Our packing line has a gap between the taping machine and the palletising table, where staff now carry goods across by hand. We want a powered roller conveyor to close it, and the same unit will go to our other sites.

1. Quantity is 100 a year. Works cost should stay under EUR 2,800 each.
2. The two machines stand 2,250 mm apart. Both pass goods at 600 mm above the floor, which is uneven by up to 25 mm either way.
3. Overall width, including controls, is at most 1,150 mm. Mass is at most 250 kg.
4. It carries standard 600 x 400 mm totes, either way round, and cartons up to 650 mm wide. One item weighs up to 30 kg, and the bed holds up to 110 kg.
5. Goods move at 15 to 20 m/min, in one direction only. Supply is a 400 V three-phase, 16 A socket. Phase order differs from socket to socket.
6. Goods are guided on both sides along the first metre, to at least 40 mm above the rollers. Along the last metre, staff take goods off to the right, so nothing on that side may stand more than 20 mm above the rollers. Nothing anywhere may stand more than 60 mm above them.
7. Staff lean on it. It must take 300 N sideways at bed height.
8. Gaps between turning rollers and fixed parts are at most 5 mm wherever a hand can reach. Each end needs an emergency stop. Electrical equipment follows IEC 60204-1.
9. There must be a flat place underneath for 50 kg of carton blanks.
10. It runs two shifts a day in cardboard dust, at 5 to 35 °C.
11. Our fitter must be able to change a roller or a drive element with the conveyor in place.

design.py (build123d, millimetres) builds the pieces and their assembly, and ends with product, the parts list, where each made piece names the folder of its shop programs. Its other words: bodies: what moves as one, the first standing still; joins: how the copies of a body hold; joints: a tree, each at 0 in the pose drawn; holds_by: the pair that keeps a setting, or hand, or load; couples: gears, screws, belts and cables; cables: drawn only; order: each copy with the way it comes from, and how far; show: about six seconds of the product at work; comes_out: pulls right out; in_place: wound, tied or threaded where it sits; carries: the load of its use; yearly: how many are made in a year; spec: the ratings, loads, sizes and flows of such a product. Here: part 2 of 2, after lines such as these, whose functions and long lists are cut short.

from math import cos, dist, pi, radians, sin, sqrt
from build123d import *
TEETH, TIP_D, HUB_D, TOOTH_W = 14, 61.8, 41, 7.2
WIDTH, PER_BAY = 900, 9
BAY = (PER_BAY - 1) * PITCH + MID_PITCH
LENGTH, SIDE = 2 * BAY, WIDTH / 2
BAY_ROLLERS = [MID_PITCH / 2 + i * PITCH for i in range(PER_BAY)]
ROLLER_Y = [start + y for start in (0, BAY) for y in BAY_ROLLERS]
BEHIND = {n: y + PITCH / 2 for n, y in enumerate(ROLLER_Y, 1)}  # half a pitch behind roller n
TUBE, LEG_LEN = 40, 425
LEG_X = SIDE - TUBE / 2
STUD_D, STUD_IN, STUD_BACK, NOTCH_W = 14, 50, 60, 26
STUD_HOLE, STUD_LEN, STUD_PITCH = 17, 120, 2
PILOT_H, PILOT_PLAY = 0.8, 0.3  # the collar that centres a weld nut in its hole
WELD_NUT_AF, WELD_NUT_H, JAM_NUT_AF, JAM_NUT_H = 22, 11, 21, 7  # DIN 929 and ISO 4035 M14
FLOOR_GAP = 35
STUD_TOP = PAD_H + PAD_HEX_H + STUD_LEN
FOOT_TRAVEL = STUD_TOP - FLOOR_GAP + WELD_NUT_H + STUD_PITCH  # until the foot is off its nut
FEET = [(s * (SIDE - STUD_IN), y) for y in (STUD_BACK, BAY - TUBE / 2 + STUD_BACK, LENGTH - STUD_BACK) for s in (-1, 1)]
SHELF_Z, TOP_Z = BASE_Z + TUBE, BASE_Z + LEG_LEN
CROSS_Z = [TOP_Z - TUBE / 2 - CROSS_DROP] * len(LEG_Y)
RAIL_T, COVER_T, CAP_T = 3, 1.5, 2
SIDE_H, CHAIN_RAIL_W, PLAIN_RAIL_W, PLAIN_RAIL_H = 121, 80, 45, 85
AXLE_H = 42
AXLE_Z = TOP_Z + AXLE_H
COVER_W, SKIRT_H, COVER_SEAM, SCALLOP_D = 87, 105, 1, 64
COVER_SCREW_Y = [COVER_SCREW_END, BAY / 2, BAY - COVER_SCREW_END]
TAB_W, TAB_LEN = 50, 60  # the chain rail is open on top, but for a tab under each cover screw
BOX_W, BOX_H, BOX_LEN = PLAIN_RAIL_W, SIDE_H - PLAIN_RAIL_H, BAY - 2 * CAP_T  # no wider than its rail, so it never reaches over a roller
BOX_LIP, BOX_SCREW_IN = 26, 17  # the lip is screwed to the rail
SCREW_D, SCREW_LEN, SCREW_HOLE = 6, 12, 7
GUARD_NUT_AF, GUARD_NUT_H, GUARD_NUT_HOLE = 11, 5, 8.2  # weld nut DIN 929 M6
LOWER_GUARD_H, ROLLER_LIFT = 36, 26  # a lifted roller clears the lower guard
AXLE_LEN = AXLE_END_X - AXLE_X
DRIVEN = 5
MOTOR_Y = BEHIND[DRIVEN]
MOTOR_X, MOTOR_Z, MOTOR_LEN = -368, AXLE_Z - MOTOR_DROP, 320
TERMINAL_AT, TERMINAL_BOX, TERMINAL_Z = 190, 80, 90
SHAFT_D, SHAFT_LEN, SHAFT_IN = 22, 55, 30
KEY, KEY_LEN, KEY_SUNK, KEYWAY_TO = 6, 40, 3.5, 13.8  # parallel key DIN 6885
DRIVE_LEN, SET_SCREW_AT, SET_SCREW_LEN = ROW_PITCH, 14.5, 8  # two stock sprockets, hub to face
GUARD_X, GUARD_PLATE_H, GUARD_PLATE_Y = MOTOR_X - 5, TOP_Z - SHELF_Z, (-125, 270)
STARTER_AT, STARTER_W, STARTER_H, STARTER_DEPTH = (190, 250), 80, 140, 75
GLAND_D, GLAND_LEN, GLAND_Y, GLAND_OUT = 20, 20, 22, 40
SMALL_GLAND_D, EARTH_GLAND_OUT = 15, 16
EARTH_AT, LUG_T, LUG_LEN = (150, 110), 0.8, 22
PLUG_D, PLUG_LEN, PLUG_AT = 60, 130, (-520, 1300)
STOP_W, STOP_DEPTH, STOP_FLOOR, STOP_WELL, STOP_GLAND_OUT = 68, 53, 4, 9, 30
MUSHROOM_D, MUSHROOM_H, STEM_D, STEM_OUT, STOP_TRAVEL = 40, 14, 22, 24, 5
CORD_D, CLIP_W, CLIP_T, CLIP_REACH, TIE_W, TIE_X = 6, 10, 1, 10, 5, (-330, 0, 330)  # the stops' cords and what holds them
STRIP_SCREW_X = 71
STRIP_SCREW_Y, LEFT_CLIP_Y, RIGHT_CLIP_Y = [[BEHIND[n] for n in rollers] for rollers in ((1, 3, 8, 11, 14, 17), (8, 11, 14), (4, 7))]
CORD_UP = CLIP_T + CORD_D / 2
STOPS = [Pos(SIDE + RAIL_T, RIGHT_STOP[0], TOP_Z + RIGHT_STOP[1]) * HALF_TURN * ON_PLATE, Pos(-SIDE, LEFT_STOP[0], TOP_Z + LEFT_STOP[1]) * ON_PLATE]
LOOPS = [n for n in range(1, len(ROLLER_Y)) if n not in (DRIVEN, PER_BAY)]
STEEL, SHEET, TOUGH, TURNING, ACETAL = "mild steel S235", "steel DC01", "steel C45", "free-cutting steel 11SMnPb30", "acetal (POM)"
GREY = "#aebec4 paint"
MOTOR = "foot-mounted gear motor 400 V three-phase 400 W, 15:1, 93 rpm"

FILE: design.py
STARTER = "enclosed motor starter switch 400 V 1 to 1.6 A with overload, short-circuit and undervoltage trip and phase-sequence relay, IP55, with cable glands"
STOP = "enclosed emergency stop 400 V, latching 40 mm mushroom, twist to release, one break contact, IP65, with cable gland"
ROLLERS, LEGS = range(1, len(ROLLER_Y) + 1), range(1, len(FEET) + 1)

X, Y, Z, MINUS_X, MINUS_Y, MINUS_Z = [1, 0, 0], [0, 1, 0], [0, 0, 1], [-1, 0, 0], [0, -1, 0], [0, 0, -1]


def made(name, material=STEEL, finish=GREY):
    return {name: {"folder": name.lower().replace(" ", "_"), "material": material, "finish": finish}}


def copies(name, *numbers):
    return [f"{name}-{n}" for n in numbers]


def put(names, way, travel):
    return {"put": names, "from": way, "travel": travel}


def thread(male, d, pitch, start, end):
    return [{"male": male, "d": d, "pitch": pitch, "from": [0, 0, start], "to": [0, 0, end]}]


def bolted(numbers, way):
    return [put(copies(name, *numbers), way, 25) for name in ("Axle washer", "Axle bolt")]


def roller_steps(n):
    """Roller n is built on the bench and lowered between the rails; one that lies under a tab goes down beside it."""
    ends, y = ((2 * n - 1, MINUS_X), (2 * n, X)), BAY_ROLLERS[(n - 1) % PER_BAY]
    bench = [{"put": [f"Roller tube-{n}"]}, put([f"Sprocket head-{n}"], MINUS_X, 20), put([f"Bearing housing-{n}"], X, 25), put([f"Axle-{n}"], X, AXLE_LEN)]
    bench += [put([f"Inner ring-{k}", f"Outer ring-{k}"], way, 25) for k, way in ends]
    bench += [put([f"Seal bush-{k}"], way, 15) for k, way in ends]
    under_tab, aside = any(abs(y - tab) < TAB_W for tab in COVER_SCREW_Y), (TAB_W + SCALLOP_D) / 2 * (1 if y < BAY / 2 else -1)
    return [{"group": f"roller {n}", "steps": bench},
            {"put": [f"@roller {n}"], "path": [[0, 0, ROLLER_LIFT], [0, aside, 0]] * under_tab + [[0, 0, SIDE_H]]}, *bolted([2 * n - 1], MINUS_X)]


def nutted(numbers, way):
    return [put(copies("Small screw", *numbers), way, 20), put(copies("Small nut", *numbers), [-v for v in way], 15)]


def screwed(numbers, way):
    return [put(copies("Toothed washer", *numbers), way, 10), put(copies("Cover screw", *numbers), way, 15)]


def chain_of(n):
    return "Short chain loop-1" if n == PER_BAY else f"Chain loop-{LOOPS.index(n) + 1}"


def chained(follower, driver):
    return {"follows": f"roller {follower}", "drive": f"roller {driver}", "between": copies("Sprocket head", follower, driver), "belt": chain_of(min(follower, driver))}


def plate_point(y, z, out):
    return [GUARD_X - out, MOTOR_Y + y, SHELF_Z + z]


def stop_point(n, x, out):
    return list((STOPS[n - 1] * Pos(x, 0, out)).position)


RAIL_NUTS, PLATE_NUTS, BOX_NUTS = copies("Guard nut", *range(1, 9)), copies("Guard nut", 9, 10, 11, 12, 16), copies("Guard nut", 13, 14, 15)
# MIG welds; the weld nuts are projection welded, and the shelf is stitch welded
WELDS = [
    *[(f"Cross tube-{tube}", f"Leg-{2 * pair + k}") for tube, pair in ((1, 0), (2, 1), (3, 2), (4, 0), (5, 2)) for k in (1, 2)],
    *[(f"Long tube-{n}", f"Leg-{n + k}") for n in (1, 2, 3, 4) for k in (0, 2)],
    *[(f"Shelf rib-{n}", f"Long tube-{k}") for n, pair in ((1, (1, 2)), (2, (1, 2)), (4, (3, 4))) for k in pair],
    *[("Shelf rib-3", other) for other in copies("Leg", 3, 4)],
    *[("Shelf-1", other) for other in copies("Long tube", 1, 2, 3, 4) + copies("Cross tube", 4, 5)],
    *[(f"Foot plate-{n}", f"{name}-{n}") for n in LEGS for name in ("Leg", "Weld nut")],
    *[("Shelf-1", other) for other in copies("Shelf rib", 1, 2, 3, 4) + copies("Motor bearer", 1, 2) + ["Guard plate-1"]],
    *[(f"Jack stud-{n}", f"Motor bearer-{(n + 1) // 2}") for n in (1, 2, 3, 4)],
    *[("Chain rail-1", other) for other in copies("Leg", 1, 3, 5) + copies("Lower guard", 1, 2)],
    *[("Chain rail-1", other) for other in ["End cap-1", "Guard plate-1", *RAIL_NUTS]], *[("Guard plate-1", nut) for nut in PLATE_NUTS],
    *[(f"Leg plug-{n}", f"Leg-{2 * n}") for n in (1, 2, 3)], *[("Raised box-1", other) for other in ["Rail cap-1", "Box cap-1", *BOX_NUTS]],
    ("Stop plate-1", "Plain rail-1"),
    *[(f"Sprocket head-{n}", f"Roller tube-{n}") for n in ROLLERS],
]
PRESSED = [pair for n in ROLLERS for pair in (
    (f"Bearing housing-{n}", f"Roller tube-{n}"), (f"Outer ring-{2 * n - 1}", f"Sprocket head-{n}"), (f"Outer ring-{2 * n}", f"Bearing housing-{n}"))]
CORD_Z = CROSS_Z[1] - TUBE / 2 - CORD_D / 2
GLAND_Z, TOP_GLAND_Z = [STARTER_AT[1] + s * (STARTER_H / 2 + GLAND_LEN) for s in (-1, 1)]

product = {
    "name": "Chain-driven roller conveyor",
    "yearly": 100,
    "pieces": {
        **made("Leg"), **made("Cross tube"), **made("Long tube"), **made("Shelf rib"), **made("Shelf"), **made("Foot plate"), **made("Leg plug"),
        **made("Chain rail"), **made("Plain rail"), **made("Raised box", SHEET), **made("End cap"), **made("Rail cap"), **made("Box cap"),
        **made("Chain cover", SHEET), **made("End guard", SHEET), **made("Drive guard", SHEET, "dark grey paint"),

        **made("Lower guard"), **made("Stop plate"), **made("Guard plate"), **made("Motor bearer"), **made("Motor plate"),
        **made("Roller tube", STEEL, "zinc steel"), **made("Sprocket head", TOUGH, "zinc steel"),
        **made("Bearing housing", TURNING, "zinc steel"), **made("Axle", TURNING, "zinc steel"),
        **made("Seal bush", "PA6", "black plastic"), **made("Wear strip", ACETAL, "black plastic"),
        "Inner ring": {"bought": "BEARING 6202"}, "Outer ring": {"bought": "BEARING 6202"},  # 6202-2RS C4, sealed and greased
        "Axle bolt": {"bought": "ISO4017 M8x20"}, "Rail bolt": {"bought": "ISO4017 M8x20"},
        "Rail washer": {"bought": "toothed contact washer NF E 25-511 M8", "material": "steel", "finish": "zinc steel"},
        **{name: {"bought": "lock washer DIN 127 M8", "material": "steel", "finish": "zinc steel"} for name in ("Axle washer", "Motor lock washer")},
        "Cover screw": {"bought": "ISO7380 M6x12", "finish": "zinc steel"},

        "Earth screw": {"bought": "ISO7380 M6x12", "finish": "zinc steel"},
        "Toothed washer": {"bought": "toothed lock washer DIN 6798 A M6", "material": "steel", "finish": "zinc steel"},
        "Motor bolt": {"bought": "ISO4017 M8x25"}, "Motor washer": {"bought": "ISO7089 M8"},
        "Jack stud": {"bought": "ROD M12x140", "finish": "steel"},  # unplated for welding, masked for coating, then oiled
        "Jack nut": {"bought": "ISO4032 M12"}, "Jack washer": {"bought": "ISO7089 M12"},
        "Set screw": {"bought": "ISO4026 M6x8"},  # set with thread locker
        "Starter screw": {"bought": "ISO7380 M4x16", "finish": "zinc steel"}, "Starter nut": {"bought": "ISO10511 M4"},
        "Small screw": {"bought": "ISO7380 M4x16", "finish": "zinc steel"}, "Small nut": {"bought": "ISO10511 M4"}, "Strip washer": {"bought": "ISO7089 M4"},
        "Weld nut": {"bought": "hexagon weld nut DIN 929 M14, unplated", "material": "steel", "finish": GREY, "threads": thread(False, STUD_D, STUD_PITCH, -PILOT_H, WELD_NUT_H)},
        "Guard nut": {"bought": "hexagon weld nut DIN 929 M6, unplated", "material": "steel", "finish": GREY, "threads": thread(False, SCREW_D, 1, -PILOT_H, GUARD_NUT_H)},
        "Jam nut": {"bought": "ISO4035 M14"},
        "Levelling foot": {"bought": "levelling foot M14 x 120, pad 50", "material": "steel", "finish": "zinc steel",
                           "threads": thread(True, STUD_D, STUD_PITCH, STUD_TOP - STUD_LEN, STUD_TOP)},
        "Key": {"bought": "parallel key DIN 6885 A 6 x 6 x 40", "material": "steel", "finish": "steel"},
        "Drive sprocket": {"bought": "finished-bore sprocket 08B-1, 14 hardened teeth, bore 22 with keyway and two M6 holes", "material": "steel", "finish": "blackened steel",
                           "threads": [{"male": False, "d": SCREW_D, "pitch": 1, "from": [x * HUB_D / 2, y * HUB_D / 2, SET_SCREW_AT], "to": [x * KEYWAY_TO, y * SHAFT_D / 2, SET_SCREW_AT]}
                                       for x, y in ((1, 0), (0, 1))]},
        **{name: {"bought": f"roller chain 08B-1, {links} links with connecting link", "material": "steel", "finish": "blackened steel", "grams": 9 * links}
           for name, links in (("Chain loop", 34), ("Short chain loop", 30), ("Drive chain", 54))},
        "Gear motor": {"bought": MOTOR, "material": "aluminium", "finish": "#22302c paint", "grams": 11000},
        "Motor shaft": {"bought": MOTOR, "material": "steel", "finish": "steel", "grams": 250},
        "Starter": {"bought": STARTER, "material": "PC", "finish": "light grey plastic", "grams": 600},
        "Starter knob": {"bought": STARTER, "material": "PC", "finish": "red plastic", "grams": 15},
        "Stop box": {"bought": STOP, "material": "PC", "finish": "yellow plastic", "grams": 160},
        "Stop button": {"bought": STOP, "material": "PC", "finish": "red plastic", "grams": 30},
        "Cable clip": {"bought": "P-clip for 6 mm cable, M4 hole", "material": "PA6", "finish": "black plastic"},
        "Cable tie": {"bought": "cable tie 4.8 x 200", "material": "PA6", "finish": "black plastic"},
        "Earth lug": {"bought": "ring terminal M6 for the earth wire", "material": "copper", "finish": "tin", "grams": 2},
        "Plug": {"bought": "mains plug IEC 60309 400 V 16 A, 3P+N+E, with phase inverter and cord grip", "material": "PA6", "finish": "red plastic", "grams": 170},
    },
    "bodies": {
        "frame": ["Leg-1"],  # the motor plate in it is set 13 mm up or down between its jack nuts to tension the drive chains
        "motor": ["Motor shaft-1", "Key-1", *copies("Drive sprocket", 1, 2), *copies("Set screw", 1, 2, 3, 4)],
        "knob": ["Starter knob-1"], "button 1": ["Stop button-1"], "button 2": ["Stop button-2"],
        **{f"foot {n}": [f"Levelling foot-{n}", f"Jam nut-{n}"] for n in LEGS},  # the jam nut is run back up and tightened after levelling
        **{f"roller {n}": [f"Roller tube-{n}", f"Sprocket head-{n}", f"Bearing housing-{n}", *copies("Outer ring", 2 * n - 1, 2 * n)] for n in ROLLERS},
    },
    "joins": [[*pair, "weld"] for pair in WELDS] + [[*pair, "press"] for pair in PRESSED] + [[tie, "Cross tube-2", "tie"] for tie in copies("Cable tie", 1, 2, 3)],
    "joints": [
        {"name": "motor", "type": "hinge", "on": "frame", "moves": "motor", "at": [MOTOR_X, MOTOR_Y, MOTOR_Z], "axis": MINUS_X},
        {"name": "switch", "type": "hinge", "on": "frame", "moves": "knob", "at": plate_point(*STARTER_AT, STARTER_DEPTH), "axis": X, "range": [0, 90],
         "holds_by": ["Starter knob-1", "Starter-1"]},
        *[{"name": f"stop {n}", "type": "slide", "on": "frame", "moves": f"button {n}", "at": stop_point(n, 0, STOP_DEPTH), "axis": way, "range": [0, STOP_TRAVEL],
           "holds_by": [f"Stop button-{n}", f"Stop box-{n}"]} for n, way in ((1, MINUS_X), (2, X))],
        *[{"name": f"roller {n}", "type": "hinge", "on": "frame", "moves": f"roller {n}", "at": [0, y, AXLE_Z], "axis": MINUS_X} for n, y in zip(ROLLERS, ROLLER_Y)],
        # The pad stays on the floor and the stand rises, by up to 100 mm before the stud starts to leave its nut
        *[{"name": f"foot {n}", "type": "screw", "on": "frame", "moves": f"foot {n}", "at": [x, y, FLOOR_GAP], "axis": MINUS_Z, "pitch": STUD_PITCH,
           "range": [0, 360 * FOOT_TRAVEL / STUD_PITCH], "comes_out": True,
           "holds_by": [f"Jam nut-{n}", f"Weld nut-{n}"]} for n, (x, y) in zip(LEGS, FEET)],
    ],
    "couples": [
        *[{"follows": f"roller {n}", "drive": "motor", "between": [f"Sprocket head-{n}", f"Drive sprocket-{k}"], "belt": f"Drive chain-{k}"}
          for k, n in ((1, DRIVEN), (2, DRIVEN + 1))],
        *[chained(n, n + 1) for n in range(DRIVEN - 1, 0, -1)],
        *[chained(n, n - 1) for n in ROLLERS[DRIVEN + 1:]],
    ],
    "cables": [
        {"d": 10, "finish": "black rubber", "through": [  # supply: three phases and earth, four cores drawn as one
            ["frame", [*PLUG_AT, PLUG_D / 2], MINUS_Y], ["frame", [PLUG_AT[0], MOTOR_Y + 400, 20], MINUS_Y],
            ["frame", plate_point(STARTER_AT[0] + GLAND_Y, 30, 2 * GLAND_OUT), Z],
            ["frame", plate_point(STARTER_AT[0] + GLAND_Y, GLAND_Z, GLAND_OUT), Z]]},
        {"d": 10, "finish": "black rubber", "through": [  # starter to motor: the same four cores
            ["frame", plate_point(STARTER_AT[0] - GLAND_Y, GLAND_Z, GLAND_OUT), MINUS_Z],
            ["frame", plate_point(GUARD_PLATE_Y[1] - 30, 30, GLAND_OUT / 2), Y], ["frame", plate_point(GUARD_PLATE_Y[1] + 40, 30, -30), X],
            ["frame", [MOTOR_X + TERMINAL_AT, MOTOR_Y + TERMINAL_BOX / 2 + GLAND_LEN, MOTOR_Z + TERMINAL_Z], MINUS_Y]]},
        {"d": 4, "finish": "green plastic", "through": [  # green and yellow earth wire, 4 mm2, to a bare spot on the frame
            ["frame", plate_point(STARTER_AT[0] - GLAND_Y, GLAND_Z, EARTH_GLAND_OUT), MINUS_Z],
            ["frame", plate_point(EARTH_AT[0], EARTH_AT[1] + LUG_LEN, 2), MINUS_Z]]},
        # The stops' break contacts lie in series with the starter's undervoltage coil; the two cores to each are drawn as one
        {"d": CORD_D, "finish": "black rubber", "through": [
            ["frame", plate_point(STARTER_AT[0] + GLAND_Y, TOP_GLAND_Z, GLAND_OUT), Z],
            ["frame", plate_point(GUARD_PLATE_Y[1] + 10, TOP_GLAND_Z + 10, GLAND_OUT), [0, 1, -1]],
            ["frame", [TIE_X[0] - TUBE, BAY - TUBE, CORD_Z - CORD_D], [1, 2, 0]], *[["frame", [x, BAY, CORD_Z], X] for x in TIE_X],
            ["frame", [TIE_X[-1] + TUBE, BAY - TUBE, CORD_Z], [1, -2, 1]], ["frame", [SIDE + 2 * CORD_D, BAY - 3 * TUBE, TOP_Z], [0, -1, 1]],
            *[["frame", [LEG_X + CLIP_REACH, y, TOP_Z + RAIL_T + CORD_UP], MINUS_Y] for y in reversed(RIGHT_CLIP_Y)],
            ["frame", [SIDE + RAIL_T + STOP_GLAND_OUT, BEHIND[3], TOP_Z + 5 * CORD_D], [0, -2, 1]],
            ["frame", stop_point(1, STOP_W / 2 + GLAND_LEN, STOP_GLAND_OUT), MINUS_Y]]},
        {"d": CORD_D, "finish": "black rubber", "through": [
            ["frame", plate_point(STARTER_AT[0] - GLAND_Y, TOP_GLAND_Z, GLAND_OUT), Z],
            ["frame", plate_point(STARTER_AT[0] + GLAND_Y, GUARD_PLATE_H - 2 * CORD_D, GLAND_OUT / 2), Y],
            *[["frame", [STRIP_SCREW_X - CLIP_REACH - SIDE, y, TOP_Z - CORD_UP], Y] for y in LEFT_CLIP_Y],
            ["frame", [-SIDE, ROLLER_Y[14], TOP_Z - 2 * CORD_D], [-1, 1, 0]],
            ["frame", [-SIDE - STOP_GLAND_OUT, BEHIND[15], TOP_Z + 5 * CORD_D], [0, 1, 1]],
            ["frame", stop_point(2, STOP_W / 2 + GLAND_LEN, STOP_GLAND_OUT), Y]]},
    ],
    "order": [
        # The shelf is the gauge: the lower frame is clamped up to its edges
        {"put": ["Shelf-1"]}, put(copies("Shelf rib", 1, 2, 3, 4), MINUS_Z, 50),
        put(copies("Long tube", 1, 3), MINUS_X, 50), put(copies("Long tube", 2, 4), X, 50), put(["Cross tube-4"], MINUS_Y, 50), put(["Cross tube-5"], Y, 50),
        put(copies("Leg", 1, 3, 5), MINUS_X, 50), put(copies("Leg", 2, 4, 6), X, 50), put(copies("Cross tube", 1, 2, 3), Z, 50),
        put(copies("Leg plug", 1, 2, 3), Z, 20),
        *[step for n in LEGS for step in (
            {"group": f"foot plate {n}", "steps": [{"put": [f"Foot plate-{n}"]}, put([f"Weld nut-{n}"], MINUS_Z, 20)]}, put([f"@foot plate {n}"], MINUS_Z, 20))],
        put(copies("Motor bearer", 1, 2), Z, 50), put(copies("Jack stud", 1, 2, 3, 4), Z, 50),
        {"group": "guard plate", "steps": [{"put": ["Guard plate-1"]}, put(PLATE_NUTS, X, 10)]}, put(["@guard plate"], MINUS_X, 80),
        {"group": "chain rail", "steps": [{"put": ["Chain rail-1"]}, {"put": RAIL_NUTS[:6], "path": [[0, 0, -10], [CHAIN_RAIL_W, 0, 0]]}, put(RAIL_NUTS[6:], X, CHAIN_RAIL_W)]},
        put(["@chain rail"], Z, 50),
        put(copies("Lower guard", 1, 2), Z, SIDE_H), put(["End cap-1"], MINUS_Y, 20),
        {"group": "plain rail", "steps": [{"put": ["Plain rail-1"]}, put(["Stop plate-1"], X, 20)]},
        {"group": "raised box", "steps": [{"put": ["Raised box-1"]},
                                          {"put": BOX_NUTS, "path": [[0, 0, 10], [BOX_SCREW_IN - (BOX_W + BOX_LIP - COVER_T) / 2, 0, 0], [0, 0, -BOX_H]]},
                                          put(["Rail cap-1"], MINUS_Y, 20), put(["Box cap-1"], Y, 20)]},
        # The weldments are powder coated here, before anything is screwed to them
        *[step for n in LEGS for step in (
            {"group": f"foot {n}", "steps": [{"put": [f"Levelling foot-{n}"]}, put([f"Jam nut-{n}"], Z, STUD_LEN)]}, put([f"@foot {n}"], MINUS_Z, STUD_LEN))],
        put(copies("Jack nut", 1, 2, 3, 4), Z, 70), put(copies("Jack washer", 1, 2, 3, 4), Z, 60), put(["Motor plate-1"], Z, 60),
        put(copies("Jack washer", 5, 6, 7, 8), Z, 50), put(copies("Jack nut", 5, 6, 7, 8), Z, 50),
        put(["Gear motor-1", "Motor shaft-1"], X, 200), put(copies("Motor washer", 1, 2, 3, 4), Z, 10),
        put(copies("Motor lock washer", 1, 2, 3, 4), Z, 10), put(copies("Motor bolt", 1, 2, 3, 4), Z, 30),
        put(["Key-1"], Z, 10),
        *[step for k in (1, 2) for step in (put([f"Drive sprocket-{k}"], MINUS_X, 60), put([f"Set screw-{2 * k - 1}"], Z, 15), put([f"Set screw-{2 * k}"], MINUS_Y, 15))],
        {"put": ["Wear strip-1"], "path": [[0, 0, 2 * AXLE_H], [CHAIN_RAIL_W, 0, 0], [0, 0, AXLE_H]]},
        put(copies("Strip washer", *range(1, 7)), Z, 10), put(copies("Cable clip", 1, 2, 3), MINUS_Z, 20), *nutted(range(1, 7), Z),
        # The plain rail stands back in its slots until the axle bolts draw it in. Axle and rail bolts get their 20 N m once the chains are on.
        put(["@plain rail"], Z, 50), put(copies("Rail washer", 1, 2, 3), Z, 10), put(copies("Rail bolt", 1, 2, 3), Z, 25),
        *[step for n in ROLLERS for step in roller_steps(n)], *bolted([2 * n for n in ROLLERS], X),
        {"put": [*copies("Chain loop", *range(1, len(LOOPS) + 1)), "Short chain loop-1", *copies("Drive chain", 1, 2)], "in_place": "opened"},  # at the connecting links
        put(["Stop box-1", "Stop button-1"], X, 80), *nutted((9, 10), X), put(["Stop box-2", "Stop button-2"], MINUS_X, 80), *nutted((11, 12), MINUS_X),
        put(copies("Cable clip", 4, 5), Z, 20), *nutted((7, 8), MINUS_Z), {"put": copies("Cable tie", 1, 2, 3), "in_place": "tied"},
        put(["@raised box"], Z, SIDE_H), *screwed((13, 14, 15), MINUS_Z),
        put(copies("Chain cover", 1, 2), Z, SKIRT_H), *screwed(range(1, 7), Z),
        put(["End guard-1"], Y, 50), *screwed((7, 8), MINUS_X),
        put(["Drive guard-1"], MINUS_X, 80), *screwed((9, 10, 11, 12), MINUS_X),
        put(["Earth lug-1"], MINUS_X, 10), put(["Toothed washer-16"], MINUS_X, 10), put(["Earth screw-1"], MINUS_X, 15),
        put(["Starter-1", "Starter knob-1"], MINUS_X, 80), put(copies("Starter screw", 1, 2), MINUS_X, 20),
        put(copies("Starter nut", 1, 2), X, 15), put(["Plug-1"], Z, 70),
    ],
    "show": [{"move": {"switch": 90}, "seconds": 0.7}, {"move": {"motor": 2520}, "seconds": 4.5, "steady": True},
             {"move": {"stop 1": STOP_TRAVEL}, "seconds": 0.4}, {"move": {"switch": 0}, "seconds": 0.4}],
    "carries": [{"on": copies("Roller tube", *ROLLERS), "newtons": 1100}],  # 50 kg a metre
    "spec": {"volts": 400, "watts": 400, "grams": 220000, "loads": [{"joint": "motor", "newton_metres": 38}],
             # 10 N m keeps the rollers turning under a full load that is held back
             "work": [{"drive": "motor", "by": "motor", "out": "roller 18", "travel": 360, "newtons": 10000, "rated": 38000}]},
}
